A builder of science-centre exhibits needs a floor-mounted robot arm with six axes. In front of visitors it guides a slim pointer through a maze. Between shows the same arm lifts demonstration loads. The kind of arm used for light welding and handling is wanted, in a clean white form with no loose cables to catch on the maze.

The foot stands in a well in the exhibit's deck, on an existing steel plate with four M16 threads on a 270 mm square and two 12 mm dowels, 192 mm apart on a line 138 mm ahead of the square's centre. The builder's own cabinet holds the 200 V servo drives and the 24 V brake supply, and connects by two 35-pole cables. The hall is dry but dusty, the arm is wiped down wet, and no grease may drip on the exhibit. It runs eight hours a day.

The maker is a general machine builder. It has machining, sheet-metal, welding, printing and painting departments, and regular suppliers of castings, forgings, mouldings, gears and drives.

| Need | Target |
|---|---|
| Volume | 300 a year |
| Payload | 6 kg, its centre up to 80 mm ahead of the tool face and 60 mm off its axis |
| Reach, column axis to wrist centre | 1.4 m |
| Column turn; shoulder and elbow swing | ±150°; 210° and 150° |
| Forearm roll; wrist tilt | ±180°; ±115° |
| Speed, three main axes; wrist axes | 120°/s; 330°/s |
| Repeatability at the pointer's tip | ±0.1 mm |
| Pointer | enters channels 14 mm wide, 90 mm deep; survives a 100 N side knock at its tip |
| Tool face | ISO 9409-1-40-4-M6 |
| Fixed base with its sockets | within 450 × 400 mm |
| Mass | at most 190 kg |
| Axis positions | kept with power off, and through 10 minutes of upkeep on whatever keeps them |
| Factory cost without cabinet | 9,000 euros |

# The design

**What the stretched arm asks**

The worst static case is the arm stretched level. The payload's centre is then 1.44 m from the shoulder: 6 × 9.81 × 1.44 = 85 N m. I estimate the links at 19 kg at 0.25 m, 19 kg at 0.6 m, 11 kg at 1.03 m and 3 kg at 1.3 m, another 308 N m. The shoulder must hold about 390 N m. The knock at the pointer's tip, 1.71 m from the column axis, puts 171 N m on the column.

**Dividing the reach**

The shoulder stands 155 mm ahead of the column, the upper arm is 585 mm, and the forearm is 650 mm long and 130 mm above the elbow. Stretched, that gives 155 + 585 + √(650² + 130²) = 1,403 mm.

The upper arm runs beside the turret, on one side only. A yoke would need a second cheek and bearing, and would have to straddle the turret's boxes. The shoulder reducer's own bearings carry the arm instead.

The elbow's motor and reducer could sit at the shoulder and drive through a parallel link. That would take 8.3 kg off the elbow, or 8.3 × 9.81 × 0.585 = 48 N m off the shoulder, but the link restricts the fold and adds joints with play. I put the drive on the elbow axis.

**Six drives from four motor sizes**

| Axis | Ratio | Needed, N m | Rated / peak, N m | Speed | Motor rpm |
|---|---|---|---|---|---|
| J1 column | 119 | 171 | 300 / 900 | 140°/s | 2,780 |
| J2 shoulder | 121 | 390 | 412 / 1,029 | 160°/s | 3,230 |
| J3 elbow | 105 | 120 | 167 / 412 | 170°/s | 2,975 |
| J4 roll | 60 | 13 | 26 / 78 | 450°/s | 4,500 |
| J5 tilt | 80 | 13 | 17.5 / 43 | 375°/s | 5,000 |
| J6 tool | 50 | 3.5 | 11 / 32 | 550°/s | 4,650 while J5 turns |

J1 to J3 use cycloidal reducers, which take shock and bring their own bearings. J4 to J6 use strain wave units, which are light and nearly free of play. J1 and J3 share a 1,000 W motor, J5 and J6 a 100 W motor and a reducer size; that serves the cost aim. Every motor has a brake. J2's holds 10 × 121 = 1,210 N m.

**Keeping the wrist short**

A J6 motor in the wrist, 100 mm long with a 25 mm shaft, would reach at least 125 − 63 = 62 mm behind the tilt axis if its reducer's seat stayed 63 mm ahead of it. Tilted by 90°, it would stand out of a forearm 96 mm deep, and its cables would have to bend with J5. So both wrist motors lie across the forearm. One belt drives the J5 reducer. The other drives a cross shaft on the J5 axis, and a mitre pair turns the motion into J6. The gears sit before the 50:1 reducer, which divides their play by 50. The controller must add J5's angle to the J6 motor's.

**Turning cables through 340°**

Slip rings for this many power and signal poles would be dear and would wear. A straight trunk through the column has only 209 mm between tray and grip, so ±170° would twist it by 813° a metre. Instead five cables are bonded into a flat band and wound on a greased tray in the base, like a clock spring: 2.5 turns from radius 68 to 120, or 2π × 94 × 2.5 = 1,477 mm. Over the full turn its mean radius changes between 79 and 116 mm, and the cables only bend.

At J4 a 0.8 m coil in the hollow neck twists by 210 / 0.8 = 263° a metre. This needs a free bore, so the J4 motor sits beside the axis and drives by belt. Past the shoulder and elbow the harness runs in one outside conduit, fixed at both ends and in the middle of the arm, partly under a cover.

**Iron below, aluminium above**

Weight near the column is cheap; weight on the arm isn't. The base is cast iron and the turret ductile iron. The upper arm, elbow housing, forearm beam and wrist body are A356 aluminium, treated to T6. An upper arm of about 10 kg would weigh 27 kg in iron and add 17 × 9.81 × 0.29 = 48 N m, which takes J2 past its rating.

At 300 a year, sand casting suits these shapes. Milling the upper arm from plate would start from 754 × 192 × 75 mm, or 29 kg. Castings need draft, cores with supported ends, and 3 mm of stock on machined faces. Rings, hubs and shafts are turned. Most covers are 2 mm laser-cut steel, which needs no tooling.

Six M14 screws at 60 kN each clamp the arm to J2. With friction of 0.12 at their mean radius of 47.4 mm they carry 2,050 N m, twice the peak. The pilot centres the arm, and a dowel in a slot only sets its angle.

**The pointer**

The probe is 12 mm stainless bar, 106 mm long, and screws into a holder on the tool flange. A 10 mm pilot keeps the knock off the thread: 100 N × 106 mm bends it to 110 MPa. The same knock gives J5 at most 100 × 0.308 = 31 N m, under its peak.

**Stops, seals and supply**

Polyurethane buffers end J2 and J3 past their software limits. J1 has a bushed steel pin that bends in a full-speed overrun and is then replaced. Lip seals and O-rings close the grease rooms; foam gaskets close the electrical boxes. The turret's boxes have no drains: even a 5 mm hole underneath would let dust in and leaked grease out, and the hall is dry. The encoder battery sits on its own hatch in the rear connector plate, with a capacitor of 1 F to bridge the change. Ten minutes at the encoders' 0.3 mA take 0.0003 × 600 / 1 = 0.18 V off the cell's 3.6 V.

**Assembly and service**

The J1 reducer goes into the turret, and the turret onto the base. The cable band and tray follow from below. Then come the J2 drive, the upper arm, the bench-built elbow, the neck and the forearm with its wrist. Cables are plugged in through each open window before its cover goes on, and then the zeros are set. Wrist belts are tensioned by sliding the motor plates.

**Check against the brief**

- Payload: to be tested. Every axis carries it by the sums above, but J2 has only 5% in hand on estimated masses, so the first arm must be weighed link by link.
- Reach: met, 1,403 mm.
- Travel: met; ±170°, 240° and 175°, ±210°, ±130°.
- Speed: met on the main axes, at least 140°/s. The wrist axes reach at least 375°/s, but with full payload this is to be tested: at 330°/s (5.76 rad/s) J5's motor gives 100 × 0.7 / 5.76 = 12 N m of the 13 needed. That is its continuous limit; a full swing takes only 230 / 330 = 0.7 s, for which a servo motor can be overloaded by the missing 13 / 12 − 1 = 8%. At their top speeds J2, J4, J5 and J6 exceed their motors' rated 3,000 rpm, so full torque isn't available there.
- Repeatability: to be tested. Play of 0.16 mm in the J1 gears, at radius 66 and divided by 32.5, is 0.13 mm in all at the tip, which uses most of the allowance. The reducers' own lost motion comes on top: each arc minute in J1 is 1,711 × 0.00029 = 0.5 mm. Their makers must state it, and the pointer may have to approach every point from one side.
- Pointer: met; 12 mm thick and 106 mm long. Knock: not shown yet. Annealed 303 bar yields at 190 MPa or more, but the 110 MPa leave out the pilot's sharp shoulder and the stud's preload, which must be worked out; the joints' bearings under it are to be tested.
- Tool face: met.
- Base: met, 379 × 320 mm. Its M16 holes on a 270 mm square and its two dowel holes match the plate, and its two sockets have 35 poles each.
- Mass: to be tested; estimated at 171 kg.
- Axis positions: to be tested; by the sum above the capacitor still gives 3.42 V after ten minutes, and a battery change must show that the encoders keep their counts on that. With power off, a half-AA cell of about 1.2 Ah lasts 1.2 / 0.0003 = 4,000 hours, or 250 nights of 16 hours, and must be changed before then.
- Sealing against dust, wet wiping and dripping grease: to be tested on the first arm.
- Loose cables: to be tested at the maze; the conduit bows out at the shoulder and elbow, and the leads of the J1 to J3 motors and of the lamp run outside. J3's have no clip, as J2's do, and must get one.
- Eight hours a day: to be tested, once the life of reducers and belts is worked out for the daily cycle.
- Volume: the processes suit 300 a year.
- Cost: open; not costed, which must be done before release. Shared drives, sand castings and flat covers serve it.

Other weak spots: the J1 band bends to under eight cable diameters and needs a life test. J2's peak draws 12 A a pole from a socket rated 13, and J3's 8.5 A from an elbow block rated 9; their heating with all poles loaded must be worked out. The junction blocks must be built to order from stock connectors. The mitre gears need shimming by hand.

design.py (build123d, millimetres) builds the pieces and their assembly, and ends with product, the parts list, where each made piece names the folder of its shop programs. Its other words: bodies: what moves as one, the first standing still; joins: how the copies of a body hold; joints: a tree, each at 0 in the pose drawn; couples: gears, screws, belts and cables; cables: drawn only; order: each copy with the way it comes from, and how far; show: about six seconds of the product at work; stands: false if it is held, hung or bolted down; mounted: what a wall, door or bench holds; yearly: how many are made in a year; spec: the ratings, loads, sizes and flows of such a product; drives: what moves each axis; tools: tool points with their payload. Part 1 of 5:

FILE: design.py
"""Six-axis robot arm, 6 kg at 1.4 m, with a maze probe.

Each link has its own frame, with y along the J2, J3 and J5 axes and -x toward the tool:
base and turret at the floor on J1; upper arm on J2, z along it; elbow on J3; forearm on J4 above J3; wrist at the wrist centre.
"""
import math
from collections import defaultdict, namedtuple
from contextlib import contextmanager
from functools import cache

from build123d import *


UP, DOWN, NEAR, FAR, FRONT, REAR = (0, 0, 1), (0, 0, -1), (0, -1, 0), (0, 1, 0), (-1, 0, 0), (1, 0, 0)
PITCH = {3: 0.5, 4: 0.7, 5: 0.8, 6: 1, 8: 1.25, 10: 1.5, 12: 1.75, 14: 2}
CLEAR = {3: 3.4, 4: 4.5, 5: 5.5, 6: 6.6, 8: 9, 10: 11, 14: 15, 16: 18}
STOCK, DRAFT, LEAD_IN, SLIP = 3, 1.2, 0.5, 0.05  # machining stock, draft, chamfer of seats, play of pilots
SNUG, FLOAT = 0.01, 0.5  # interference of a bearing's pressed ring (k5) and play of its sliding one (H7); end play of a floating ring
CORD, GLAND_WIDE, GLAND_DEEP = 2, 2.7, 1.55  # O-ring cord and its gland
GRIP = 0.05  # share by which rubber cable grips are oversize outside and undersize round each cable
DRILL_POINT, MARK_W = 140, 2  # point angle; width of the zero marks
EDGE_BREAK = 0.3  # chamfer on the open edges of the castings' machined faces and of the harness cover; it is cut but not drawn
SLOT_L, SLOT_W, SLOT_DEEP = 8, 6.02, 9  # for a dowel 6 m6 beside a pilot: the slot points at the pilot, which centres, so the dowel only clocks

# A set of like cuts. kind: drill, tap (blind), tap through, ream, spot (flat floor), seat (fitting bore with a lead-in), face, groove (for an O-ring of bore d).
# way points out of the metal, spots lie on the mouth, and the cut clears `above` outside it.
Cuts = namedtuple("Cuts", "name kind d depth way spots above pitch", defaults=(0, None))


def turned(x, y, angle):
    c, s = math.cos(math.radians(angle)), math.sin(math.radians(angle))
    return x * c - y * s, x * s + y * c


def ring(pcd, count, start=0, centre=(0, 0), skip=()):
    points = [turned(pcd / 2, 0, start + 360 * k / count) for k in range(count) if k not in skip]
    return [(centre[0] + u, centre[1] + v) for u, v in points]


def grid(us, vs):
    return [(u, v) for u in us for v in vs]


def on_x(x, points=((0, 0),)):
    return [(x, y, z) for y, z in points]


def on_y(y, points=((0, 0),)):
    return [(x, y, z) for x, z in points]


def on_z(z, points=((0, 0),)):
    return [(x, y, z) for x, y in points]


def seat(origin, way, turn=0):
    """A place whose z points along way."""
    across = Vector(0, 1, 0) if abs(way[0]) > 0.99 else Vector(1, 0, 0) - Vector(way) * way[0]
    return Plane(origin, x_dir=across, z_dir=way).location * Rot(0, 0, turn)


def on_edge(a, b, x, y, sunk=0):
    """The point at x on the side outline's edge a-b, sunk into the metal, and the way out there."""
    out = Vector(b[1] - a[1], 0, a[0] - b[0]).normalized()
    return tuple(Vector(x, y, a[1] + (b[1] - a[1]) * (x - a[0]) / (b[0] - a[0])) - out * sunk), tuple(out)


def named(*cuts):
    return {cut.name: cut for cut in cuts}


def slot_mouth(centre, offset, way):
    """The mouth of a dowel's slot at that offset from a pilot's centre; its x runs along the slot."""
    return Plane(Vector(centre) + offset, offset, way)


def zero_mark(face, inner, rim, deep):
    """A flat for the groove that runs along the face's x, from the radius inner out through the rim."""
    return Plane(face).offset(-deep), [(inner, -MARK_W / 2, 0.95), (rim + 3, -MARK_W / 2), (rim + 3, MARK_W / 2), (inner, MARK_W / 2, 0.95)], deep


# ---------------------------------------------------------------- axes
SHOULDER_X, SHOULDER_Z, ARM_L, ELBOW_OFFSET, FOREARM_L, FLANGE_AT = -155, 430, 585, 130, 650, 112
LEAN, RISE, TILT = 32, 2, 26
J2_AT, J3_AT, J4_AT, J5_AT = (SHOULDER_X, SHOULDER_Z), (0, ARM_L), (0, ELBOW_OFFSET), (-FOREARM_L, 0)
FLOOR = Location()
ARM = Pos(SHOULDER_X, 0, SHOULDER_Z) * Rot(0, LEAN, 0)
ELBOW = ARM * Pos(0, 0, ARM_L) * Rot(0, RISE - LEAN, 0)
FOREARM = ELBOW * Pos(0, 0, ELBOW_OFFSET)
WRIST = FOREARM * Pos(-FOREARM_L, 0, 0) * Rot(0, -TILT, 0)

# ---------------------------------------------------------------- bought drives
Servo = namedtuple("Servo", "watts torque brake square pilot spigot pcd screw flange shaft reach key centre length grams")
SERVO_100 = Servo(100, 0.32, 0.32, 40, 30, 3, 46, 4, 6, 8, 25, 3, 0, 100, 700)
SERVO_200 = Servo(200, 0.64, 1.27, 60, 50, 3, 70, 5, 8, 14, 30, 5, 0, 110, 1400)
SERVO_1000 = Servo(1000, 3.18, 4, 80, 70, 3, 90, 6, 10, 19, 35, 6, 5, 150, 3600)
SERVO_1500 = Servo(1500, 4.77, 10, 130, 110, 6, 145, 8, 12, 22, 50, 6, 6, 190, 8500)
MOTOR_LAND = 3  # a motor's O-ring lies in a groove so much larger than its pilot

# Cycloidal units: diameters, case screws, then lengths from the output face.
Cycloid = namedtuple("Cycloid", "ratio out pilot od hole pcd count screw front flange seat back length bolt bolts")
CYCLOID_1 = Cycloid(32.54, 160, 182, 222, 61, 208, 8, 8, 6, 20, 38, 58, 58, 10, ring(135, 9))
CYCLOID_2 = Cycloid(121, 135, 160, 190, 38, 175, 16, 8, 18, 26, 42, 62, 76, 14, grid((-28, 28), (-41, 41)) + grid((0,), (-43, 43)))
CYCLOID_3 = Cycloid(105, 105, 124, 145, 34, 135, 16, 6, 18, 25, 38, 54, 65, 10, grid((-30, 30), (-20, 20)) + grid((-33, 33), (0,)))
GREASE_WAY = {32.54: (-12, 47), 121: (-38, -23), 105: (0, 34)}  # grease passage through the output, by ratio
OUTPUT_DOWEL = {121: (48, 0), 105: (0, -34)}
SUN_AT, SUN_TEETH, SUN_MODULE = 10, 12, 1.5
INPUT_GAP = 3  # an input gear seats on the end of the motor's shaft, and its hub runs so far clear of the motor's spigot

# Strain wave units: diameters, screws, then lengths from the flange's face on the input side.
Wave = namedtuple("Wave", "od body out pcd count screw out_pcd flange back front face end shaft bore")
WAVE_25 = Wave(115, 90, 76, 102, 12, 4, 57, 9, 27.5, 19, 25, 33.5, 35, 29)
WAVE_17 = Wave(74, 60, 48, 67, 8, 3, 35, 5, 0, 31, 35, 16.3, 8, 0)
WAVE_25_END, WAVE_25_PCD, WAVE_17_SHOULDER, WAVE_17_DOWEL = 42, 35.5, 0.5, [(10, 0)]

# HTD belts. Tooth and groove: radius, height, and the radius that blends them into the land.
Belt = namedtuple("Belt", "pitch wide teeth driver driven land back tooth groove")
BELT_4 = Belt(5, 9, 65, 30, 36, 0.57, 1.1, (1.49, 2.06, 0.43), (1.6, 2.16, 0.5))
BELT_5 = Belt(3, 6, 128, 30, 30, 0.38, 0.8, (0.86, 1.17, 0.26), (0.93, 1.25, 0.3))
BELT_6 = BELT_5._replace(teeth=188)
PULLEY_HUB, PULLEY_RIM, PULLEY_PLAY = 6, 1, 1.3
SLOT_WASHERS = {4: (4.3, 9, 0.8), 6: (6.4, 12, 1.6)}  # ISO 7089, across the slots of the motor plates: bore, outside, thickness
# Every pulley but the large one of J4, every mitre gear and every coupling is driven by a key; two set screws hold it along its shaft and take up the key's play.
KEYS, HUB_SCREW, HUB_SCREW_TURNS = {2: (1.2, 1), 3: (1.8, 1.4), 5: (3, 2.3), 6: (3.5, 2.8)}, 3, (0, 90)  # DIN 6885 by width: depth in the shaft, in the hub
WRIST_KEY, MITRE_KEY = SERVO_100.key, 2
J5_PULLEY_TURN = -8 * 360 / BELT_5.driven  # by whole teeth, so that its set screws face the open end of the fork
MITRE_TEETH, MITRE_BACK, MITRE_HUB, MITRE_BORE, MITRE_FACE, MITRE_SCREW = 20, 20, 16, 6, 5, 16  # module 1
SHIM_D, SHIM_T = 12, 0.3  # DIN 988, chosen from 0.1 to 0.5 for a backlash of 0.05
BEARINGS = {"698": (8, 19, 6, 11.5), "608": (8, 22, 7, 12.5), "6806": (30, 42, 7, 34), "6812": (60, 78, 10, 66)}  # bore, outside, width, inner ring
SEALS = {"J1": (58, 72, 8), "J2": (135, 160, 12), "J3": (105, 125, 12), "J6": (55, 68, 8), "Cross": (12, 22, 7)}


def pitch_radius(belt, teeth):
    return teeth * belt.pitch / (2 * math.pi)


def belt_centres(belt):
    b = (belt.teeth - (belt.driver + belt.driven) / 2) * belt.pitch / 4
    return b + math.sqrt(b * b - pitch_radius(belt, belt.driven - belt.driver) ** 2 / 2)


# ---------------------------------------------------------------- bought electrics
# Junction blocks, each wired and keyed for its own place. Their latching crimp plugs have three rows: name: (place, poles, pitch).
Block = namedtuple("Block", "name long wide earths plugs")
BLOCK_H, BLOCK_PLUG, BLOCK_TAP, BLOCK_SCREWS, HEAVY, POWER, SIGNAL = 18, 12, 10, grid((-13, 13), (0,)), 5.08, 4.2, 2.5
POLE_RATINGS = {HEAVY: "600 V 15 A", POWER: "250 V 9 A", SIGNAL: "50 V 3 A"}
SIDE_JUNCTION = Block("Plug block", 72, 36, [(-3, -14), (-3, 14)], {
    "power": ((19, -10), 21, POWER), "arm power": ((19, 10), 21, POWER), "signal": ((-22, -10), 27, SIGNAL), "arm signal": ((-22, 10), 27, SIGNAL)})
REAR_JUNCTION = Block("Turret plug block", 86, 36, [(5, -11)], {
    "power": ((26, 8), 18, HEAVY), "J1 power": ((-22, 8), 9, HEAVY), "J2 power": ((-2, 8), 9, HEAVY),
    "signal": ((16, -11), 9, SIGNAL), "J1 signal": ((-27, -11), 9, SIGNAL), "J2 signal": ((-11, -11), 9, SIGNAL)})
POWER_JUNCTION = Block("Elbow power block", 56, 38, [(23, 10)], {
    "power": ((-4, -10), 21, POWER), "J3 power": ((20, -10), 9, POWER), "lamp": ((-24, -10), 3, POWER),
    "J4 power": ((-20, 10), 6, POWER), "J5 power": ((-5, 10), 6, POWER), "J6 power": ((10, 10), 6, POWER)})
SIGNAL_JUNCTION = Block("Elbow signal block", 46, 32, [], {
    "signal": ((-7, -9), 27, SIGNAL), "J3 signal": ((15, -9), 9, SIGNAL),
    "J4 signal": ((-18, 9), 9, SIGNAL), "J5 signal": ((-7, 9), 9, SIGNAL), "J6 signal": ((4, 9), 9, SIGNAL), "user": ((16, 9), 12, SIGNAL)})
Socket = namedtuple("Socket", "shell d square pitch pin")
POWER_SOCKET, SIGNAL_SOCKET, SOCKET_BACK = Socket(28, 42, 50.8, 39.7, 1.6), Socket(22, 35, 40, 31.8, 1), 22  # MIL-DTL-5015 insert 28-15; MIL-DTL-26482 flange
CONDUIT_D, CONDUIT_Y, CONDUIT_THREAD, CONDUIT_BORE, CONDUIT_COLLAR, CONDUIT_NUT, CONDUIT_STUB, CONDUIT_TAIL = 38, -132, 32, 25, 42, 4, 14, (31, 12)
# diameter, place in the round bundle, height in the flat band
J1_STRANDS = {"arm power": (8, (-4, -4), -11.5), "power": (8, (4, -4), 11.5), "arm signal": (6, (-4, 4), -4.5), "signal": (6, (4, 4), 4.5), "earth": (3, (0, 0), 0)}
BAND_T, BAND_H = max(d for d, *_ in J1_STRANDS.values()), sum(d for d, *_ in J1_STRANDS.values())
J4_STRANDS = {"J5 power": (5, (-3, -3)), "J6 signal": (5, (3, -3)), "J5 signal": (5, (-3, 3)), "J6 power": (5, (3, 3))}
CONDUIT_STRANDS = {"power": (8, (0, 5)), "signal": (6, (0, -5))}
MOTOR_STRANDS, MOTOR_GRIP_D, GLAND_STUB, GLAND_FLATS, GLAND_L, GLAND_SEAT = {"power": (6, (3, 0)), "signal": (5, (-3.5, 0))}, 14, 9, 24, 20, 28
GRIP_L, J1_GRIP_D, J4_GRIP_D, LAMP_GRIP_D, LAMP_LEAD = 8, 39, 24, 12, 6
Clip = namedtuple("Clip", "name d reach grams")  # loop clamps; reach: from the cables to the screw
TRUNK_CLIP, LEAD_CLIP, CONDUIT_CLIP = Clip("Cable clip", 20, 17, 9), Clip("Lead clip", 12, 17, 7), Clip("Conduit clip", CONDUIT_D, 28, 16)
CLIP_W, CLIP_T, CLIP_WALL = 12, 0.8, 2.3  # the wall is band and liner
CRANK_D, TIE_W, TIE_T, TIE_SPAN, TIE_HEAD = 23, 4.8, 1.3, 12, (6, 8, 6)  # the shrink sleeve on the J1 bundle; cable ties
LAMP_THREAD, LAMP_STUB, LAMP_FOOT, USER_THREAD, USER_STUB, PORT_THREAD = 20, 14, 44, 16, 16, 20
STUD_L, STUD_FLANGE, WASHER_T, TAG_T, TAG_MOUTH = 8, 1, 0.8, 0.8, (16, 0, 2.6)  # earth studs M4 and their ring tags
BOARD_L, BOARD_W, BOARD_T, BOARD_SCREWS, BOARD_PLUG, BOARD_CELL, STANDOFF_L = 52, 50, 1.6, grid((-22, 22), (-21, 21)), (11, -17), (0, 6), 10
CELL_PEGS, BOARD_CAPACITOR, CAPACITOR_PINS = grid((-8.475, 8.475), (0,)), (-5, -15), grid((-2.5, 2.5), (0,))
GASKET_T, GASKET_GAP = 1.5, 1  # closed-cell EPDM foam under the covers, free and squeezed

# ---------------------------------------------------------------- base, sunk in the deck of the exhibit
FOOT, FOOT_T, FOOT_R, ANCHORS, DOWELS = 320, 22, 28, grid((-135, 135), (-135, 135)), grid((-138,), (-96, 96))
COLUMN_R, COLLAR_R, WELL_R, BASE_TOP, BASE_WALL = 148, 137, 116, 137, 12
J1_FACE, DECK_LOW, DECK_TOP, CABLE_WAY = 110, 90, 114, 44
PLATE_X, PLATE_Z, PLATE_W, PLATE_H, PLATE_T, WINDOW_W, WINDOW_H = 195, 52, 194, 96, 3, 164, 62
PLATE_SCREWS = grid((-90, 0, 90), (-41, 41))
POWER_AT, SIGNAL_AT, HATCH_AT, EARTH_AT = (-57, 0), (-6, 0), (50, 0), (-29, -25)
HATCH, HATCH_WINDOW, HATCH_SCREWS = (-34, 34, -38, 38), (-28, 28, -27, 27), grid((-26, 26), (-32.5, 32.5))  # the battery board comes out with its hatch
BOSS_Z, CLIP_AT, BASE_EARTHS = 80, (20, -107), grid((102,), (-22, 0, 22))  # bosses under the deck for the cable clip and three earth screws
# The J1 cables stand on a greased tray as a flat band, wound like a clock spring; it opens and closes as the turret turns its inner end.
SPIRAL_IN, SPIRAL_OUT, SPIRAL_TURNS, SPIRAL_END, SPIRAL_FOLD = 68, 120, 2.5, 120, 90  # radii and turns with J1 at zero; bearing of the outer end; angle in which bundle becomes band
TRAY_D, TRAY_T, TRAY_PLAY, TRAY_TOP, TRAY_SCREWS = 298, 3, 0.4, 6, ring(285, 6, skip=(0,))  # five screws of six, so it fits one way only
# The band's outer end is tied to the two ears of a tab on the tray. The notch that the tab is bent from drains the base.
TAB_X, TAB_STEM, TAB_W, TAB_EARS, TAB_TOP = SPIRAL_OUT + BAND_T / 2, 16, 32, 12, TRAY_T + BAND_H - BAND_T / 2
TAB_NOTCH, TAB_TIES = (TAB_X - BAND_T - 3, TRAY_D, -TAB_W / 2 - 3, TAB_W / 2 + 3), (-11, 11)
# The bush cushions a slow overrun of J1. In one at full speed and reach, 150 J, the pin bends by 8 mm at 20 kN, which spares lug and reducer, and is changed.
STOP_R, STOP_D, STOP_CORE, STOP_L, STOP_SEAT, STOP_SCREW, STOP_BOSS, STOP_LUG, STOP_LUG_TOP = 168, 32, 20, 32, 32, 22, 22, 20, 124
# Grease goes in under the J1 reducer, rises through it and the gear room, and leaves by the plug on the turret.
J1_GREASE_AT, J1_INLET_Y, J1_INLET_Z = (GREASE_WAY[CYCLOID_1.ratio][0], -GREASE_WAY[CYCLOID_1.ratio][1]), -138, 100
J1_INLET = [(J1_GREASE_AT[0], J1_INLET_Z)]
BASE_CUTS = named(
    Cuts("weep holes", "drill", CLEAR[6], DECK_TOP - DECK_LOW + 1, UP, on_z(DECK_TOP, ring(196, 6, 30))),
    Cuts("anchor holes", "drill", CLEAR[16], FOOT_T + 2, DOWN, on_z(0, ANCHORS)),
    Cuts("dowel holes", "ream", 12, FOOT_T + 1, DOWN, on_z(0, DOWELS)),
    Cuts("tray seat", "seat", TRAY_D + TRAY_PLAY, TRAY_TOP, DOWN, on_z(0)),
    Cuts("tray screws", "tap", 4, 9, DOWN, on_z(TRAY_TOP, [turned(x, y, SPIRAL_END) for x, y in TRAY_SCREWS])),
    Cuts("output screw seats", "spot", 19, 2, DOWN, on_z(DECK_LOW, CYCLOID_1.bolts), 2),
    Cuts("boss faces", "spot", 19, 2, DOWN, on_z(BOSS_Z - 2, [CLIP_AT, *BASE_EARTHS]), 1),
    Cuts("clip screw", "tap", 5, 11, DOWN, on_z(BOSS_Z, [CLIP_AT])),
    Cuts("earth screws", "tap", 4, 9, DOWN, on_z(BOSS_Z, BASE_EARTHS)),
    Cuts("collar", "face", 2 * COLLAR_R + 6, 0, UP, on_z(BASE_TOP), STOCK + 1),
    Cuts("anchor seats", "spot", 34, 2, UP, on_z(FOOT_T, ANCHORS), 2),
    Cuts("output pilot", "seat", CYCLOID_1.out, DECK_TOP - J1_FACE, UP, on_z(DECK_TOP), 1),
    Cuts("tube seat", "seat", 70, 4, UP, on_z(J1_FACE)),
    Cuts("output screws", "drill", CLEAR[10], J1_FACE - DECK_LOW, UP, on_z(J1_FACE, CYCLOID_1.bolts)),
    Cuts("grease gland", "spot", 16, GLAND_DEEP, UP, on_z(J1_FACE, [J1_GREASE_AT])),
    Cuts("grease riser", "drill", 6, J1_FACE - J1_INLET_Z, UP, on_z(J1_FACE, [J1_GREASE_AT])),
    Cuts("grease passage", "drill", 8.5, J1_GREASE_AT[1] - J1_INLET_Y + 4, NEAR, on_y(J1_INLET_Y, J1_INLET)),
    Cuts("grease inlet", "tap", 10, 10, NEAR, on_y(J1_INLET_Y, J1_INLET), 0, 1),
    Cuts("plate screws", "tap", 5, 11, REAR, on_x(PLATE_X, [(y, z + PLATE_Z) for y, z in PLATE_SCREWS])))

# ---------------------------------------------------------------- J1 gear stage and guide tube
MODULE, PINION_TEETH, GEAR_TEETH, BACKLASH = 1.5, 24, 88, 0.08
J1_MOTOR_ANGLE, J1_MOTOR_Z, GEAR_Z, PINION_Z = 115, 214, 174, 175
J1_MOTOR_AT = turned(MODULE * (PINION_TEETH + GEAR_TEETH) / 2, 0, J1_MOTOR_ANGLE)
GEAR_FACE, GEAR_SHOULDER, GEAR_L, GEAR_JOURNAL, GEAR_BORE, GEAR_PILOT, GEAR_SCREWS = 14, 20, 39, 60, 50, 86, ring(76, 6)
PINION_FACE, PINION_L, PINION_HUB, PINION_SCREW = 15, 33, 31, 24
GEAR_CUTS = named(Cuts("screw holes", "drill", CLEAR[5], GEAR_FACE + 1, UP, on_z(GEAR_FACE, GEAR_SCREWS)))
PINION_CUTS = named(Cuts("set screw", "tap through", 5, 7, FRONT, on_x(-PINION_HUB / 2, [(0, PINION_SCREW)])))
Tube = namedtuple("Tube", "d bore length flange thick")
TUBE_1, TUBE_4 = Tube(47, CRANK_D + 5, 106, 70.08, 4), Tube(27, 22, 79, 45.8, 3)

# ---------------------------------------------------------------- turret
OUTPUT_Y, DRUM_Y, RING_T, BOX_Y, SHEET = -80, -66, 10, -160, 2  # J2 and J3 output faces, drum faces, seal rings, elbow box, covers
SIDE_Y, SHOULDER_CONDUIT_Y = -202, -174  # the side box reaches so far out that the arm swings past the lifting eye and the conduit
RING_SPIGOT, RING_RIM, RING_PLAY = 6, 1.6, 0.2  # a seal ring's spigot is a thin rim that passes the heads of the case screws
SKIRT_R, SKIRT_LOW, SKIRT_TOP, GEAR_ROOM_R, GEAR_ROOM_LOW, GEAR_ROOM_TOP = 140, 140, 220, 122, 172, 197
DRUM_2_R, DRUM_2_BACK, DRUM_2_ROOM, J2_MOTOR_Y = 118, 16, 104, 26
NECK_SIDE = [(-169, 135), (-92, 135), (-92, 352, 14), (-221, 352, 14), (-184, 277, 120), (-169, 225, 120)]
NECK_POCKET = [(-154, 228, 8), (-106, 228, 8), (-106, 304, 8), (-181, 304, 8)]
NECK_NEAR, NECK_FAR = 63, 52
NECK_HEAD, NECK_HEAD_Y = [(-172, 290), (-108, 290), (-108, 337, 8), (-194, 337, 8)], (DRUM_2_BACK + 4, NECK_FAR - 12)  # the pocket rises inside the neck's head, behind the drum
RIB_SIDE = [(-120, 210), (88, 210), (88, 314, 10), (58, 346), (29, 346), (-58, 480), (-120, 480)]
RIB_NEAR, RIB_FAR, RIB_SCREW = 8, 10, (-39, 356)
ARCH_W, ARCH_TOP, HOOD_R, HOOD_WALL = 68, 290, 27, 7  # a closed hood on the rib covers the cables where they rise from J1
SIDE_BOX = [(-100, 170, 8), (85, 170, 8), (85, 331, 10), (-41, 331, 12), (-100, 287, 12)]
SIDE_MOUTH = [(-78, 212, 8), (71, 212, 8), (71, 269, 8), (35, 269, 5), (35, 305, 8), (-51, 305, 6), (-78, 285, 6)]
SIDE_ROOM = [(-86, 221, 6), (73, 221, 6), (73, 308, 6), (-48, 308, 6), (-86, 280, 6)]
SIDE_COVER = [(-95, 193, 4), (80, 193, 4), (80, 278, 2), (40, 278, 2), (40, 324, 2), (-39, 324, 8), (-95, 282, 8)]
SIDE_SCREWS, TRANSPORT_SCREWS = [(29, 315), (-86, 273), (-55, 202), (38, 202)], [(-82, 184), (70, 184)]
SIDE_BLOCK_AT, SIDE_BLOCK_TURN = (6, 259), -90
EYE_BOSS_R, EYE_NOTCH_Z, NEAR_EYE, FAR_EYE, BUFFER_AT, BOX_SCREW = 19, 279, (61, -183, 325), (49, 60, 350), (6, -115, 328), (-30, -115, 329)
BUFFER_H, FRONT_STOP_LEAN, FRONT_STOP_AT = 24, 156, (-96.5, -115, 145)  # the front buffer's seat in the arm's frame, with the arm leaning on it
FRONT_STOP = Pos(SHOULDER_X, 0, SHOULDER_Z) * Rot(0, -FRONT_STOP_LEAN, 0) * seat(FRONT_STOP_AT, REAR)
FRONT_STOP_WAY = tuple(Plane(FRONT_STOP).z_dir)
REAR_BOX_X, REAR_BOX_END, REAR_BOX_W, REAR_BOX_LOW, REAR_BOX_TOP, REAR_BOX_WALL = 92, 208, 116, 172, 256, 12
LID, LID_MOUTH = (REAR_BOX_X + 1, REAR_BOX_END - 1, -REAR_BOX_W / 2, REAR_BOX_W / 2), (REAR_BOX_X + 10, REAR_BOX_END - 10, REAR_BOX_WALL - REAR_BOX_W / 2, REAR_BOX_W / 2 - REAR_BOX_WALL)
LID_SCREWS, TROUGH_Z = grid((112, 196), (-52, 52)), SKIRT_TOP + 3
SIDE_STUD_AT, TURRET_EARTHS, REAR_BLOCK_Z, REAR_BLOCK_SEAT = (58, 258), grid((122,), (-2, 12, 26)), 189, REAR_BOX_END - 2
MOTOR_GLANDS, LEAD_CLIP_ANGLES, LEAD_CLIP_Z = {"J1": (178, 240), "J2": (134, 240)}, (115, 70), 205
LEAD_CLIPS = [(f"lead clip at {angle}", (*turned(SKIRT_R - 1.5, 0, angle), LEAD_CLIP_Z), (*turned(1, 0, angle), 0)) for angle in LEAD_CLIP_ANGLES]
RING_2_SCREWS, RING_2_JACKS = ring(218, 12, 15 - LEAN), [turned(105, 0, angle) for angle in (-5, 185)]
SHOULDER_GLAND, SHOULDER_GLAND_WAY = on_edge(SIDE_BOX[3], SIDE_BOX[4], -69, SHOULDER_CONDUIT_Y, 6)
J1_SEAT, J1_BEARING_Z = J1_FACE + CYCLOID_1.seat, GEAR_Z + GEAR_SHOULDER
J1_SEAL_Z = J1_BEARING_Z + BEARINGS["6812"][2] + FLOAT
J1_SEAL_TOP, J1_GRIP_Z = J1_SEAL_Z + SEALS["J1"][2], 215
# A glue-lined sleeve, shrunk on a form, makes the J1 bundle a stiff crank: the turret's grip turns it, the guide tube steadies it, and its foot leads the spiral
BAND_Z, CRANK_BEND, CRANK_DROP, CRANK_RUN = TRAY_TOP + BAND_H / 2, 36, 50, 96
CRANK_FOOT = on_z(BAND_Z, [turned(SPIRAL_IN, y, SPIRAL_END - 360 * SPIRAL_TURNS) for y in (0, -CRANK_RUN)])
CRANK = [*CRANK_FOOT, (0, 0, BAND_Z + CRANK_DROP), (0, 0, J1_GRIP_Z + GRIP_L)]


def drum_cuts(unit, servo, centre, radius, motor_y, ring_screws):
    """The seats of a cycloidal unit and its motor in a drum"""
    seat_y, centre_only = OUTPUT_Y + unit.seat, [centre]
    return [
        Cuts("ring gland", "spot", unit.od + 4 + 2 * GLAND_WIDE, GLAND_DEEP, NEAR, on_y(DRUM_Y, centre_only)),
        Cuts("flange room", "seat", unit.od + 4, seat_y - DRUM_Y - GLAND_DEEP, NEAR, on_y(DRUM_Y + GLAND_DEEP, centre_only)),
        Cuts("reducer pilot", "seat", unit.pilot, unit.back - unit.seat + 8, NEAR, on_y(seat_y, centre_only)),
        Cuts("case screws", "tap", unit.screw, 2 * unit.screw + 2, NEAR, on_y(seat_y, ring(unit.pcd, unit.count, 180 / unit.count, centre))),
        Cuts("ring screws", "tap", 4, 10, NEAR, on_y(DRUM_Y, [(centre[0] + u, centre[1] + v) for u, v in ring_screws])),
        Cuts("motor gland", "groove", servo.pilot + MOTOR_LAND, GLAND_DEEP, FAR, on_y(motor_y, centre_only)),
        Cuts("motor pilot", "seat", servo.pilot, 25.5, FAR, on_y(motor_y, centre_only)),
        Cuts("motor screws", "tap", servo.screw, 1.5 * servo.screw + 3, FAR, on_y(motor_y, ring(servo.pcd, 4, 45, centre))),
        Cuts("grease outlet", "tap through", 10, 14, FAR, on_y(motor_y - 10, [(centre[0] - radius + 32, centre[1])]), 1, 1)]


TURRET_CUTS = named(
    Cuts("conduit thread", "tap through", CONDUIT_THREAD, 13, SHOULDER_GLAND_WAY, [SHOULDER_GLAND], 0, 1.5),
    Cuts("J1 flange room", "spot", CYCLOID_1.od + 4, J1_SEAT - SKIRT_LOW, DOWN, on_z(SKIRT_LOW)),
    Cuts("J1 gland", "spot", CYCLOID_1.pilot + 2 * GLAND_WIDE, GLAND_DEEP, DOWN, on_z(J1_SEAT)),
    Cuts("J1 pilot", "seat", CYCLOID_1.pilot, 26, DOWN, on_z(J1_SEAT + GLAND_DEEP)),
    Cuts("J1 bearing boss", "face", 104, 0, DOWN, on_z(J1_BEARING_Z), STOCK + 1),
    Cuts("J1 bearing seat", "seat", BEARINGS["6812"][1] + SNUG, J1_SEAL_Z - J1_BEARING_Z, DOWN, on_z(J1_BEARING_Z)),
    Cuts("J1 seal seat", "seat", *SEALS["J1"][1:], DOWN, on_z(J1_SEAL_Z)),
    Cuts("J1 hub way", "spot", GEAR_JOURNAL + 2, J1_GRIP_Z - J1_SEAL_TOP, DOWN, on_z(J1_SEAL_TOP)),
    Cuts("J1 grip seat", "spot", J1_GRIP_D, GRIP_L, DOWN, on_z(J1_GRIP_Z)),
    Cuts("J1 case screws", "tap", 8, 15, DOWN, on_z(J1_SEAT, ring(CYCLOID_1.pcd, CYCLOID_1.count, 180 / CYCLOID_1.count))),
    Cuts("J1 stop seat", "ream", STOP_CORE, STOP_SEAT + 0.5, DOWN, on_z(SKIRT_LOW, [(-STOP_R, 0)])),
    Cuts("J1 stop screw", "tap through", 5, 12, FRONT, [(-STOP_R - STOP_BOSS, 0, SKIRT_LOW + STOP_SCREW)], 1),
    Cuts("drum face", "face", 2 * DRUM_2_R + 2, 0, NEAR, on_y(DRUM_Y, [J2_AT]), STOCK + 1),
    *drum_cuts(CYCLOID_2, SERVO_1500, J2_AT, DRUM_2_R, J2_MOTOR_Y, RING_2_SCREWS),
    Cuts("side cover screws", "tap", 5, 10, NEAR, on_y(SIDE_Y, SIDE_SCREWS)),
    Cuts("transport screws", "tap", 8, 15, NEAR, on_y(SIDE_Y, TRANSPORT_SCREWS)),
    Cuts("earth seat", "spot", 14, 1, NEAR, on_y(-RIB_NEAR, [RIB_SCREW]), 1),
    Cuts("earth screw", "tap", 6, 10, NEAR, on_y(1 - RIB_NEAR, [RIB_SCREW])),
    Cuts("J1 motor gland", "groove", SERVO_1000.pilot + MOTOR_LAND, GLAND_DEEP, UP, on_z(J1_MOTOR_Z, [J1_MOTOR_AT])),
    Cuts("J1 motor pilot", "seat", SERVO_1000.pilot, 19.5, UP, on_z(J1_MOTOR_Z, [J1_MOTOR_AT])),
    Cuts("J1 motor screws", "tap", 6, 12, UP, on_z(J1_MOTOR_Z, ring(SERVO_1000.pcd, 4, 45, J1_MOTOR_AT))),
    Cuts("eye seats", "face", 2 * EYE_BOSS_R - 4, 0, UP, [NEAR_EYE, FAR_EYE], STOCK + 1),
    Cuts("eye threads", "tap", 12, 24, UP, [NEAR_EYE, FAR_EYE]),
    Cuts("buffer seat", "face", 44, 0, UP, [BUFFER_AT], STOCK + 3),
    Cuts("buffer thread", "tap", 8, 13, UP, [BUFFER_AT]),
    Cuts("front buffer thread", "tap", 8, 13, FRONT_STOP_WAY, [tuple(FRONT_STOP.position)]),
    Cuts("clip screw seat", "spot", 12, 2, UP, [BOX_SCREW], 1),
    Cuts("clip screw", "tap", 5, 12, UP, on_z(BOX_SCREW[2] - 2, [BOX_SCREW[:2]])),
    Cuts("earth tag seats", "spot", 38, 1.5, UP, on_z(TROUGH_Z, TURRET_EARTHS), 1),
    Cuts("earth tag screws", "tap", 4, 9, UP, on_z(TROUGH_Z - 1.5, TURRET_EARTHS)),
    Cuts("lid screws", "tap", 5, 10, UP, on_z(REAR_BOX_TOP, LID_SCREWS)),
    Cuts("gland seats", "spot", GLAND_SEAT, 1, FAR, on_y(REAR_BOX_W / 2, MOTOR_GLANDS.values()), 1),
    Cuts("gland threads", "tap through", PORT_THREAD, REAR_BOX_WALL - 1, FAR, on_y(REAR_BOX_W / 2 - 1, MOTOR_GLANDS.values()), 0, 1.5),
    *[Cuts(name, "tap", 5, 10, way, [spot]) for name, spot, way in LEAD_CLIPS],
    Cuts("block screws", "drill", CLEAR[4], 10, REAR, on_x(REAR_BLOCK_SEAT, [(y, REAR_BLOCK_Z + BLOCK_H / 2) for y, _ in BLOCK_SCREWS])),
    Cuts("J1 grease outlet", "tap through", 10, SKIRT_TOP - GEAR_ROOM_TOP, UP, [(20, 108, SKIRT_TOP - 2)], 2, 1))

# ---------------------------------------------------------------- upper arm
ARM_W, ARM_FOOT_R, ARM_EDGE = 146, 96, 10
ARM_BACK, ARM_FLOOR, ARM_RIM, ARM_TOP, ARM_WALL = -77, -104, -112, -152, 11  # depths along J2
BOX_FROM, BOX_TO, TROUGH_W, TROUGH_FOOT_R, TROUGH_HEAD_R, TROUGH_SLOPE = 136, 450, 102, 72, 53, 8
HARNESS_COVER_W, HARNESS_COVER_L, ARM_WINDOW_W = 94, 308, 62
ARM_MID = (BOX_FROM + BOX_TO) / 2
SADDLE_W, CONDUIT_CLIP_AT = 56, (22, -94, ARM_MID)  # the conduit swings in its saddles, and is clamped on a pad between them
HARNESS_SCREWS = grid((-39.5, 39.5), (-148, 0, 148))
GREASE_INLETS = [GREASE_WAY[121], (0, ARM_L + GREASE_WAY[105][1])]
ARM_STOP_X, ARM_STOP_Y, J2_STOP_Z, J3_STOP_Z = ARM_W / 2 - 0.5, -93, 414, 499
WASHERS = {14: (15, 26, 2.3), 10: (10.5, 18, 1.6)}
ARM_CUTS = named(
    Cuts("J2 pilot", "seat", CYCLOID_2.out, ARM_BACK - OUTPUT_Y, FAR, on_y(ARM_BACK)),
    Cuts("J3 pilot", "seat", CYCLOID_3.out, ARM_BACK - OUTPUT_Y, FAR, on_y(ARM_BACK, [J3_AT])),
    Cuts("J2 gland", "spot", 44, GLAND_DEEP, FAR, on_y(OUTPUT_Y)),  # the glands keep grease from the screw holes
    Cuts("J3 gland", "spot", 40, GLAND_DEEP, FAR, on_y(OUTPUT_Y, [J3_AT])),
    Cuts("inlet glands", "spot", 16, GLAND_DEEP, FAR, on_y(OUTPUT_Y, GREASE_INLETS)),
    Cuts("J2 heads", "spot", WASHERS[14][1] + 0.5, 10, NEAR, on_y(ARM_FLOOR, CYCLOID_2.bolts), 12),
    Cuts("J2 screws", "drill", CLEAR[14], 16, NEAR, on_y(ARM_FLOOR + 10, CYCLOID_2.bolts)),
    Cuts("J3 heads", "spot", WASHERS[10][1] + 0.5, 9, NEAR, on_y(ARM_FLOOR, [(x, z + ARM_L) for x, z in CYCLOID_3.bolts]), 12),
    Cuts("J3 screws", "drill", CLEAR[10], 17, NEAR, on_y(ARM_FLOOR + 9, [(x, z + ARM_L) for x, z in CYCLOID_3.bolts])),
    Cuts("grease inlets", "tap through", 10, 24, NEAR, on_y(ARM_FLOOR, GREASE_INLETS), 1, 1),
    Cuts("cover screws", "tap", 5, 10, NEAR, on_y(ARM_TOP, [(x, z + ARM_MID) for x, z in HARNESS_SCREWS])),
    Cuts("conduit clip screw", "tap", 5, 10, NEAR, [CONDUIT_CLIP_AT]),
    Cuts("J2 front stop", "tap through", 6, 12, FRONT, [(-ARM_STOP_X, ARM_STOP_Y - 2, J2_STOP_Z)], 1),
    Cuts("J3 front stop", "tap", 6, 11, FRONT, [(-ARM_STOP_X, ARM_STOP_Y, J3_STOP_Z)], 1),
    Cuts("J3 rear stop", "tap", 6, 11, REAR, [(ARM_STOP_X, ARM_STOP_Y, J3_STOP_Z)], 1))
ARM_SLOTS = {f"{joint} dowel slot": slot_mouth((0, OUTPUT_Y, z), *on_y(0, [OUTPUT_DOWEL[unit.ratio]]), FAR) for joint, unit, z in (("J2", CYCLOID_2, 0), ("J3", CYCLOID_3, ARM_L))}

# ---------------------------------------------------------------- elbow
DRUM_3_R, DRUM_3_BACK, DRUM_3_ROOM, J3_MOTOR_Y, RING_3_FLAT = 96, 6, 82, 16, 82
RING_3_SCREWS, RING_3_JACKS = ring(178, 10, 30, skip=(1, 2)), ring(164, 2, -24)
ELBOW_BOX = [(-100, 83, 9), (-36, 83, 60), (7, 90, 60), (95, 113, 6), (95, 210, 12), (-84, 239, 7), (-87, 198, 2), (-100, 196, 7)]
ELBOW_ROOM = [(-87, 108, 8), (-72, 94, 8), (-36, 94, 50), (6, 101, 50), (66, 117, 4), (70, 127, 4), (79, 129, 4), (79, 200, 8), (-73, 225, 8), (-76, 188, 4), (-87, 182, 6)]
ELBOW_COVER = [(-96, 87, 6), (-36, 87, 56), (7, 94, 56), (90, 115, 4)]
ELBOW_COVER_STEP = [(-83, 194, 2), (-96, 192, 4)]
ELBOW_WEB = [(-86, -12, 10), (80, 0), (80, 125), (-108, 125), (-104, 56, 10)]
WEB_POCKET, WEB_POCKET_Y = [(24, 96, 8), (64, 70, 8), (64, 132), (24, 132)], (DRUM_Y + 16, DRUM_3_BACK - 13)  # the motor room reaches down into the web above the drum
STRIKER, STRIKER_Y = [(-116, 63, 6), (-86, 69, 6), (-80, 90), (-92, 100), (-116, 84, 8)], -108  # the lug that meets the arm's front buffer
ELBOW_FAR, ELBOW_REAR, ELBOW_SCREWS, TOP_FLANGE, TOP_SUNK = 80, 89, [(-84, 97), (76, 122)], 78, 6
BARREL_R, BARREL_FACE, BARREL_END, FLARE_FROM, FLARE_TO, FLARE_RISE = 74, -135, -70, -122, -90, 18
LUG_FROM, LUG_TO, LUG_TOP, LUG_W = -131, -102, 223, 30
REAR_WINDOW, REAR_COVER = (-124, 62, 136, 192), (-146, 74, 120, 204)  # y from, y to, z from, z to
REAR_SCREWS = grid((-136, 66), (130, 196)) + grid((-40,), (127, 198))
# Both blocks stand on a shelf on the far wall, plugs up, just behind the sill of the rear window; the cover carries nothing
SHELF_AT, SHELF_W, SHELF_L, SHELF_H, SHELF_T, SHELF_SCREWS = (44, ELBOW_FAR - 10, 121), 40, 110, 29, 3, grid((-11, 11), (19,))
POWER_BLOCK_AT, SIGNAL_BLOCK_AT, J3_GLAND_AT = (0, -35), (0, -87), (52, 180)
SHELF_WALL_SCREWS = [(SHELF_AT[0] + x, SHELF_AT[2] + z) for x, z in SHELF_SCREWS]
SHELF_CUTS = named(Cuts("wall screws", "tap through", 5, SHELF_T, FAR, on_y(0, SHELF_SCREWS)))
LAMP_AT, TOP_WAY = on_edge(ELBOW_BOX[4], ELBOW_BOX[5], -47, -112, TOP_SUNK)
TOP_SCREWS = [on_edge(ELBOW_BOX[4], ELBOW_BOX[5], x, -94, TOP_SUNK)[0] for x in (-10, 66)]
USER_SUNK = 2.5  # the user socket and the spare port's plug tighten on spot faces in the drafted skin
USER_AT = on_edge(ELBOW_BOX[4], ELBOW_BOX[5], -64, 20, USER_SUNK)[0]
LAMP_LEAD_AT = on_edge(ELBOW_BOX[4], ELBOW_BOX[5], 62, -34)[0]
PORT_AT = (-95, -139, 150)
ZERO_W, ZERO_L, ZERO_T, ZERO_FLAT, ZERO_SCREWS = 10, 26, 3, 72, (-8, 8)
J4_SEAT, J4_PLATE_X, J4_PLATE_T, WRIST_PLATE_T, J4_BELT_ANGLE, J4_POST, TENSION = -114, -58, 6, 4, 15, 39, 4
J4_MOTOR_AT = (-turned(belt_centres(BELT_4), 0, J4_BELT_ANGLE)[0], ELBOW_OFFSET + turned(belt_centres(BELT_4), 0, J4_BELT_ANGLE)[1])
# Both posts stand outside the belt. The near one is a low boss with a loose spacer, so that the motor's pulley passes over it
J4_POSTS, J4_SPACER_L = [(J4_MOTOR_AT[0] - J4_POST, J4_MOTOR_AT[1]), (36, 172)], 14
J4_POST_TOPS = [(J4_PLATE_X - J4_SPACER_L, *J4_POSTS[0]), (J4_PLATE_X, *J4_POSTS[1])]
ELBOW_EARTH = (-78, 53, 146)
ELBOW_GLAND, ELBOW_GLAND_WAY = on_edge(ELBOW_BOX[1], ELBOW_BOX[2], -11, CONDUIT_Y, 4.5)

ELBOW_CUTS = named(
    Cuts("conduit seat", "face", CONDUIT_COLLAR + 2, 0, ELBOW_GLAND_WAY, [ELBOW_GLAND], 4),
    Cuts("conduit thread", "tap through", CONDUIT_THREAD, 13, ELBOW_GLAND_WAY, [ELBOW_GLAND], 0, 1.5),
    *drum_cuts(CYCLOID_3, SERVO_1000, (0, 0), DRUM_3_R, J3_MOTOR_Y, RING_3_SCREWS),
    Cuts("cover screws", "tap", 5, 11, NEAR, on_y(BOX_Y, ELBOW_SCREWS)),
    Cuts("zero plate screws", "tap", 3, 7, NEAR, on_y(-ZERO_FLAT, grid((BARREL_FACE + ZERO_W / 2,), [ELBOW_OFFSET + z for z in ZERO_SCREWS]))),
    Cuts("barrel face", "face", 2 * BARREL_R + 12, 0, FRONT, on_x(BARREL_FACE, [J4_AT]), STOCK + 3),
    Cuts("J4 flange room", "spot", WAVE_25.od + 3, J4_SEAT - BARREL_FACE, FRONT, on_x(BARREL_FACE, [J4_AT])),
    Cuts("J4 pilot", "seat", WAVE_25.body, 30, FRONT, on_x(J4_SEAT, [J4_AT])),
    Cuts("J4 case screws", "tap", 4, 10, FRONT, on_x(J4_SEAT, ring(WAVE_25.pcd, WAVE_25.count, 180 / WAVE_25.count, J4_AT))),
    Cuts("post faces", "face", 16, 0, REAR, [*J4_POST_TOPS, ELBOW_EARTH], STOCK),
    Cuts("post screws", "tap", 6, 15, REAR, J4_POST_TOPS),
    Cuts("earth screw", "tap", 4, 9, REAR, [ELBOW_EARTH]),
    Cuts("rear cover screws", "tap through", 5, 14, REAR, on_x(ELBOW_REAR, REAR_SCREWS)),
    Cuts("top screws", "tap through", 5, 10, TOP_WAY, TOP_SCREWS),
    Cuts("lamp thread", "tap through", LAMP_THREAD, 10, TOP_WAY, [LAMP_AT], 0, 1.5),
    Cuts("user socket seat", "face", GLAND_SEAT, 0, TOP_WAY, [USER_AT], STOCK),
    Cuts("user socket thread", "tap through", USER_THREAD, 14, TOP_WAY, [USER_AT], 0, 1.5),
    Cuts("lamp lead hole", "drill", LAMP_GRIP_D, 15, TOP_WAY, [LAMP_LEAD_AT], 1),
    Cuts("J3 gland seat", "spot", GLAND_SEAT, 1, FAR, on_y(ELBOW_FAR, [J3_GLAND_AT]), 1),
    Cuts("J3 gland thread", "tap through", PORT_THREAD, 9, FAR, on_y(ELBOW_FAR - 1, [J3_GLAND_AT]), 0, 1.5),
    Cuts("shelf screw seats", "spot", 12, 1, FAR, on_y(ELBOW_FAR, SHELF_WALL_SCREWS), 1),
    Cuts("shelf screws", "drill", CLEAR[5], 10, FAR, on_y(ELBOW_FAR - 1, SHELF_WALL_SCREWS)),
    Cuts("spare port seat", "face", GLAND_SEAT, 0, FRONT, [PORT_AT], STOCK),
    Cuts("spare port", "tap through", PORT_THREAD, 9, FRONT, [PORT_AT], 0, 1.5))

# ---------------------------------------------------------------- J4 pulley, hub and neck
PULLEY_4_L, PULLEY_4_PILOT = 14, 3
PULLEY_4_CUTS = named(Cuts("screw holes", "drill", CLEAR[3], PULLEY_4_L - 2, UP, on_z(PULLEY_4_L, ring(WAVE_25_PCD, 6))))
HUB_FROM, NECK_FROM, NECK_TO = -136, -171, -235
HUB_L, NECK_L = HUB_FROM - NECK_FROM, NECK_FROM - NECK_TO
SPIGOT_D, SPIGOT_L, NECK_BORE, HUB_PILOT, HUB_WEB, NECK_PCD, NECK_GRIP = 110, 4, 102, 3, 13, 128, 14
HUB_SCREWS = ring(NECK_PCD, 8, skip=(2, 6))
BEAM_SCREWS = [turned(0, side * NECK_PCD / 2, angle) for side in (-1, 1) for angle in (-13, 0, 13)]
NECK_DOWEL = [turned(NECK_PCD / 2, 0, 22.5)]
HUB_CUTS = named(
    Cuts("output screws", "drill", CLEAR[4], HUB_WEB - 2, UP, on_z(HUB_WEB, ring(WAVE_25.out_pcd, 12, 15))),
    Cuts("neck screws", "tap", 6, 14, UP, on_z(HUB_L, HUB_SCREWS)),
    Cuts("dowel", "ream", 6, 9, UP, on_z(HUB_L, NECK_DOWEL)),
    Cuts("zero plate screws", "tap", 3, 7, FRONT, on_x(-ZERO_FLAT, grid(ZERO_SCREWS, (ZERO_W / 2,)))))
NECK_CUTS = named(
    Cuts("hub heads", "spot", 11, NECK_L - NECK_GRIP, UP, on_z(NECK_L, HUB_SCREWS)),
    Cuts("beam screws", "tap", 5, 13, UP, on_z(NECK_L, BEAM_SCREWS)),
    Cuts("beam dowel", "ream", 6, 9, UP, on_z(NECK_L, NECK_DOWEL)),
    Cuts("hub screws", "drill", CLEAR[6], NECK_GRIP + 1, DOWN, on_z(0, HUB_SCREWS)),
    Cuts("hub dowel", "ream", 6, 9, DOWN, on_z(0, NECK_DOWEL)),
    Cuts("top clip hole", "tap through", 5, 24, NEAR, on_y(-BARREL_R, [(0, NECK_L / 2)])),
    Cuts("bottom clip hole", "tap through", 5, 24, FAR, on_y(BARREL_R, [(0, NECK_L / 2)])))

# ---------------------------------------------------------------- forearm
BEAM_H, BEAM_SIDE, BEAM_EDGE, BEAM_ROOM, FORK_GAP, FORK_THROAT = 96, 59, 7, 80, 92, -544
BEAM_CONE = [(NECK_TO + 6, BARREL_R), (-246, BARREL_R), (-256, 70), (-268, 56), (-274, 44)]  # x, radius
COVER_REAR, COVER_R, COVER_H, COVER_FLAT, COVER_LIP, COVER_ROOM, COVER_WALL, COVER_SEAT = -316, 46, 22, 25, 5, 38, 4, 6
COVER_L, COVER_X = FOREARM_L + COVER_REAR, (COVER_REAR - FOREARM_L) / 2
COVER_SCREWS = grid((-70, 70), (-41.5, 41.5)) + grid((-COVER_L / 2 - 41.5, COVER_L / 2 + 41.5), (0,))
MOTOR_WINDOW, MOTOR_Y, PLATE_POCKET, WRIST_PLATE, WRIST_PLATE_SCREWS = (-528, -336, 48), 50, (56, 74), (44, 72), (-30, 30)
J5_MOTOR_X, J6_MOTOR_X = -FOREARM_L + belt_centres(BELT_5), -FOREARM_L + belt_centres(BELT_6)
CHEEK_SEAT = BEAM_SIDE - WAVE_17.flange
CHEEK_SCREWS = ring(WAVE_17.pcd, WAVE_17.count, 180 / WAVE_17.count)
BEAM_WEB_X, BEAM_WEB_T, BEAM_FLANGE, HEAD_POCKET_Z = -276, 10, 10, 57


def cheek_cuts(name, way, motor_x):
    side = way[1]
    return [
        Cuts(f"{name} flange room", "spot", WAVE_17.od + 0.6, WAVE_17.flange, way, on_y(side * BEAM_SIDE, [J5_AT])),
        Cuts(f"{name} pilot", "seat", WAVE_17.body, 10, way, on_y(side * CHEEK_SEAT, [J5_AT])),
        Cuts(f"{name} flange screws", "tap through", 3, 8, way, on_y(side * CHEEK_SEAT, [(x - FOREARM_L, z) for x, z in CHEEK_SCREWS])),
        Cuts(f"{name} plate screws", "tap through", 4, 12, way, on_y(side * MOTOR_Y, grid((motor_x,), WRIST_PLATE_SCREWS))),
        Cuts(f"{name} cover screws", "tap", 4, 8.5, way, on_y(side * BEAM_SIDE, [(x + COVER_X, z) for x, z in COVER_SCREWS]))]


BEAM_CUTS = named(
    *cheek_cuts("far", FAR, J5_MOTOR_X), *cheek_cuts("near", NEAR, J6_MOTOR_X),
    Cuts("neck face", "face", 2 * BARREL_R + 8, 0, REAR, on_x(NECK_TO), STOCK + 3),
    Cuts("neck pilot", "seat", SPIGOT_D, SPIGOT_L + 1, REAR, on_x(NECK_TO)),
    Cuts("neck screws", "drill", CLEAR[5], 11, REAR, on_x(NECK_TO, BEAM_SCREWS)),
    Cuts("J4 grip seat", "drill", J4_GRIP_D, BEAM_WEB_T + 1, REAR, on_x(BEAM_WEB_X), 1),
    Cuts("J5 zero mark", "drill", MARK_W, 2, FRONT, [(-FOREARM_L - BEAM_H / 2, -FORK_GAP / 2 - 3, 0)], 1))
BEAM_SLOTS = {"neck dowel slot": slot_mouth((NECK_TO, 0, 0), (0, NECK_DOWEL[0][0], -NECK_DOWEL[0][1]), REAR)}
COVER_CUTS = named(
    Cuts("screw holes", "drill", CLEAR[4], COVER_SEAT + 5, DOWN, on_z(0, COVER_SCREWS)),
    Cuts("screw seats", "spot", 8, 8, UP, on_z(COVER_SEAT + 8, COVER_SCREWS)))

# ---------------------------------------------------------------- wrist and probe
WRIST_R, WRIST_SIDE, NOSE_D, COLLAR_D, COLLAR_FROM, COLLAR_TO, CAP_TO = 40, 44, 75, 89, 58, 80, 105
J5_FACE, J6_SEAT, J6_GLAND = BEAM_SIDE - WAVE_17.face, 63, 30
# Twelve screws of class 12.9 at 6 kN press the wrist's web on the J5 output through a steel disc, with 100 MPa; friction carries 126 N m even if greasy
J5_WEB, J5_DISC_D, J5_DISC_T, J5_SCREWS = 6, 43.5, 2, ring(WAVE_17.out_pcd, 12, 15)
TRUNNION_Y, TRUNNION_PILOT, TRUNNION_D, TRUNNION_T, TRUNNION_IN, TRUNNION_OUT, TRUNNION_SCREWS = -36, 44, 58, 5, 6, 20, ring(51, 4, 45)
SUPPORT_Y, SUPPORT_LIP = -49, 38  # inner face of the support bearing, bore of its cap's lip
SHAFT_FROM, SHAFT_COLLAR, CROSS_END, SLEEVE_D, SLEEVE_FROM, SLEEVE_SCREW, SLEEVE_TURNS = 8, 11, 75, 17, 42, 54, (135, 225)
SLEEVE_TO, GEAR_STOP = J6_SEAT - WAVE_17_SHOULDER, MITRE_BACK + SHIM_T  # the drive shaft butts on the reducer's input shoulder, and each gear on its shim
WRIST_ZERO_AT = (-60, -39.5, 0)
CROSS_TURN, J6_INPUT_TURN = 82, -1
TOOL_PILOT, TOOL_PILOT_L, TOOL_RECESS, TOOL_SCREWS, TOOL_DOWEL = 50, 6.5, 25, ring(40, 4, 45), [(20, 0)]  # ISO 9409-1-40-4-M6
FLANGE_FROM, FLANGE_SCREWS = J6_SEAT + WAVE_17.face - 3, ring(WAVE_17.out_pcd, 12, 15, skip=(0, 1, 4, 7, 10, 11))
FLANGE_L = FLANGE_AT - FLANGE_FROM
HOLDER_D, HOLDER_T, STEM_D, STEM_L, HOLDER_L, HOLDER_TIP, PROBE_D, PROBE_L, PROBE_THREAD = 58, 8, 28, 44, 90, 15, 12, 106, 8
PROBE_PILOT, PROBE_PILOT_L, PROBE_STUD, TOOL_DOWEL_L = 10, 16, 30, 12  # the pilot takes a knock off the thread
WRIST_CUTS = named(
    Cuts("front face", "face", COLLAR_D + 8, 0, FRONT, on_x(-COLLAR_TO), STOCK + 2),
    Cuts("J6 pilot", "seat", WAVE_17.od, COLLAR_TO - J6_SEAT, FRONT, on_x(-COLLAR_TO)),
    Cuts("J6 gland", "spot", J6_GLAND, GLAND_DEEP, FRONT, on_x(-J6_SEAT)),
    Cuts("J6 shaft way", "seat", BEARINGS["608"][1] + SNUG, 45.5, FRONT, on_x(GLAND_DEEP - J6_SEAT)),
    Cuts("J6 case screws", "tap", 3, 6, FRONT, on_x(-J6_SEAT, CHEEK_SCREWS)),
    Cuts("cap screws", "tap", 3, 9, FRONT, on_x(-COLLAR_TO, ring(81, 4, 45))),
    Cuts("far face", "face", 2 * WRIST_R + 6, 0, FAR, on_y(WRIST_SIDE), STOCK + 1),
    Cuts("J5 reducer room", "spot", WAVE_17.body + 3, WRIST_SIDE - J5_FACE - 3, FAR, on_y(WRIST_SIDE)),
    Cuts("J5 pilot", "seat", WAVE_17.out, 3, FAR, on_y(J5_FACE + 3)),
    Cuts("J5 output screws", "drill", CLEAR[4], J5_WEB + 2, FAR, on_y(J5_FACE, J5_SCREWS)),
    Cuts("J5 dowel", "ream", 6, J5_WEB + 1, FAR, on_y(J5_FACE, WAVE_17_DOWEL)),
    Cuts("near face", "face", 2 * WRIST_R + 6, 0, NEAR, on_y(-WRIST_SIDE), STOCK + 1),
    Cuts("trunnion room", "spot", TRUNNION_D + 1, WRIST_SIDE + TRUNNION_Y, NEAR, on_y(-WRIST_SIDE)),
    Cuts("gear room", "seat", TRUNNION_PILOT, J5_FACE - J5_WEB - TRUNNION_Y, NEAR, on_y(TRUNNION_Y)),
    Cuts("zero plate screws", "tap", 3, 7, NEAR, on_y(WRIST_ZERO_AT[1], grid(WRIST_ZERO_AT[:1], ZERO_SCREWS))),
    Cuts("grease inlet", "tap through", 10, 18, REAR, [(WRIST_R - 0.5, 0, 0)], 1.5, 1),
    Cuts("grease outlet", "tap through", 10, 18, UP, [(0, 0, WRIST_R - 0.5)], 1.5, 1),
    Cuts("trunnion screws", "tap", 3, 8, NEAR, on_y(TRUNNION_Y, TRUNNION_SCREWS)))
WRIST_FLATS = {"zero flat": (Plane(seat(WRIST_ZERO_AT, NEAR)), [(-5.5, -32, 9), (16, -32, 9), (16, 32, 9), (-5.5, 32, 9)], 6)}
TRUNNION_CUTS = named(Cuts("screw holes", "drill", CLEAR[3], TRUNNION_T + 1, UP, on_z(TRUNNION_T, TRUNNION_SCREWS)))
SUPPORT_CUTS = named(Cuts("screw holes", "drill", CLEAR[3], WAVE_17.flange + 1, UP, on_z(WAVE_17.flange, CHEEK_SCREWS)))
SLEEVE_CUTS = named(*[Cuts(f"set screw at {turn}", "tap through", HUB_SCREW, 5, (*turned(1, 0, turn), 0), on_z(SLEEVE_SCREW, [turned(SLEEVE_D / 2, 0, turn)])) for turn in SLEEVE_TURNS])
CAP_L, CAP_GRIP, CAP_RIM_D, CAP_RIM_L = CAP_TO - COLLAR_TO, 14, 74, 3
CAP_CUTS = named(
    Cuts("heads", "spot", 6, CAP_L - CAP_GRIP, UP, on_z(CAP_L, ring(81, 4, 45))),
    Cuts("screw holes", "drill", CLEAR[3], CAP_GRIP + 1, UP, on_z(CAP_GRIP, ring(81, 4, 45))))
FLANGE_HEADS, FLANGE_HARD = 7.5, 7  # depth of the screws' seats, and length of the hardened track; the seal's lip runs 3 mm inside it
FLANGE_CUTS = named(
    Cuts("heads", "spot", 7.5, FLANGE_HEADS, UP, on_z(FLANGE_L, FLANGE_SCREWS)),
    Cuts("screw holes", "drill", CLEAR[4], 7, UP, on_z(FLANGE_L - FLANGE_HEADS, FLANGE_SCREWS)),
    Cuts("tool screws", "tap", 6, 9.5, UP, on_z(FLANGE_L, TOOL_SCREWS)),
    Cuts("tool dowel", "ream", 6, 8.5, UP, on_z(FLANGE_L, TOOL_DOWEL)))
HOLDER_CUTS = named(
    Cuts("screw holes", "drill", CLEAR[6], HOLDER_T + 1, DOWN, on_z(0, TOOL_SCREWS)),
    Cuts("dowel", "ream", 6, 4.5, DOWN, on_z(0, TOOL_DOWEL)),
    Cuts("probe socket", "ream", PROBE_PILOT, PROBE_PILOT_L + 0.5, UP, on_z(HOLDER_L)),
    Cuts("probe thread", "tap", PROBE_THREAD, PROBE_STUD + 3, UP, on_z(HOLDER_L)))


# ================================================================ features
def outline(points):
    """A sketch through (u, v) corners; a third number rounds that corner."""
    with BuildSketch() as sketch:
        Polygon(*[p[:2] for p in points], align=None)
        for u, v, radius in [p for p in points if len(p) == 3]:
            fillet(sketch.vertices().sort_by_distance((u, v, 0))[0], radius)
    return sketch.sketch


def panel(u0, u1, v0, v1, radius=0):
    return [(u, v, radius) if radius else (u, v) for u, v in ((u0, v0), (u1, v0), (u1, v1), (u0, v1))]


def disc(radius, centre=(0, 0)):
    with BuildSketch() as sketch:
        with Locations(centre):
            Circle(radius)
    return sketch.sketch


def spun(profile):
    """The solid that an (r, z) outline sweeps about z."""
    with BuildPart() as part:
        revolve(Plane.XZ * outline(profile), Axis.Z)
    return part.part


def broken(profile):
    """A turned (r, z) outline in which a third number chamfers that corner."""
    points = []
    for before, corner, after in zip(profile[-1:] + profile, profile, profile[1:] + profile):
        for other in (before, after) if len(corner) == 3 else (None,):
            share = corner[2] / math.dist(corner[:2], other[:2]) if other else 0
            points.append(tuple(c + (o - c) * share for c, o in zip(corner[:2], (other or corner)[:2])))
    return points


def prism(sketch, plane, start, end):
    with BuildPart() as part:
        extrude(plane.offset(start) * sketch, end - start, dir=plane.z_dir)
    return part.part
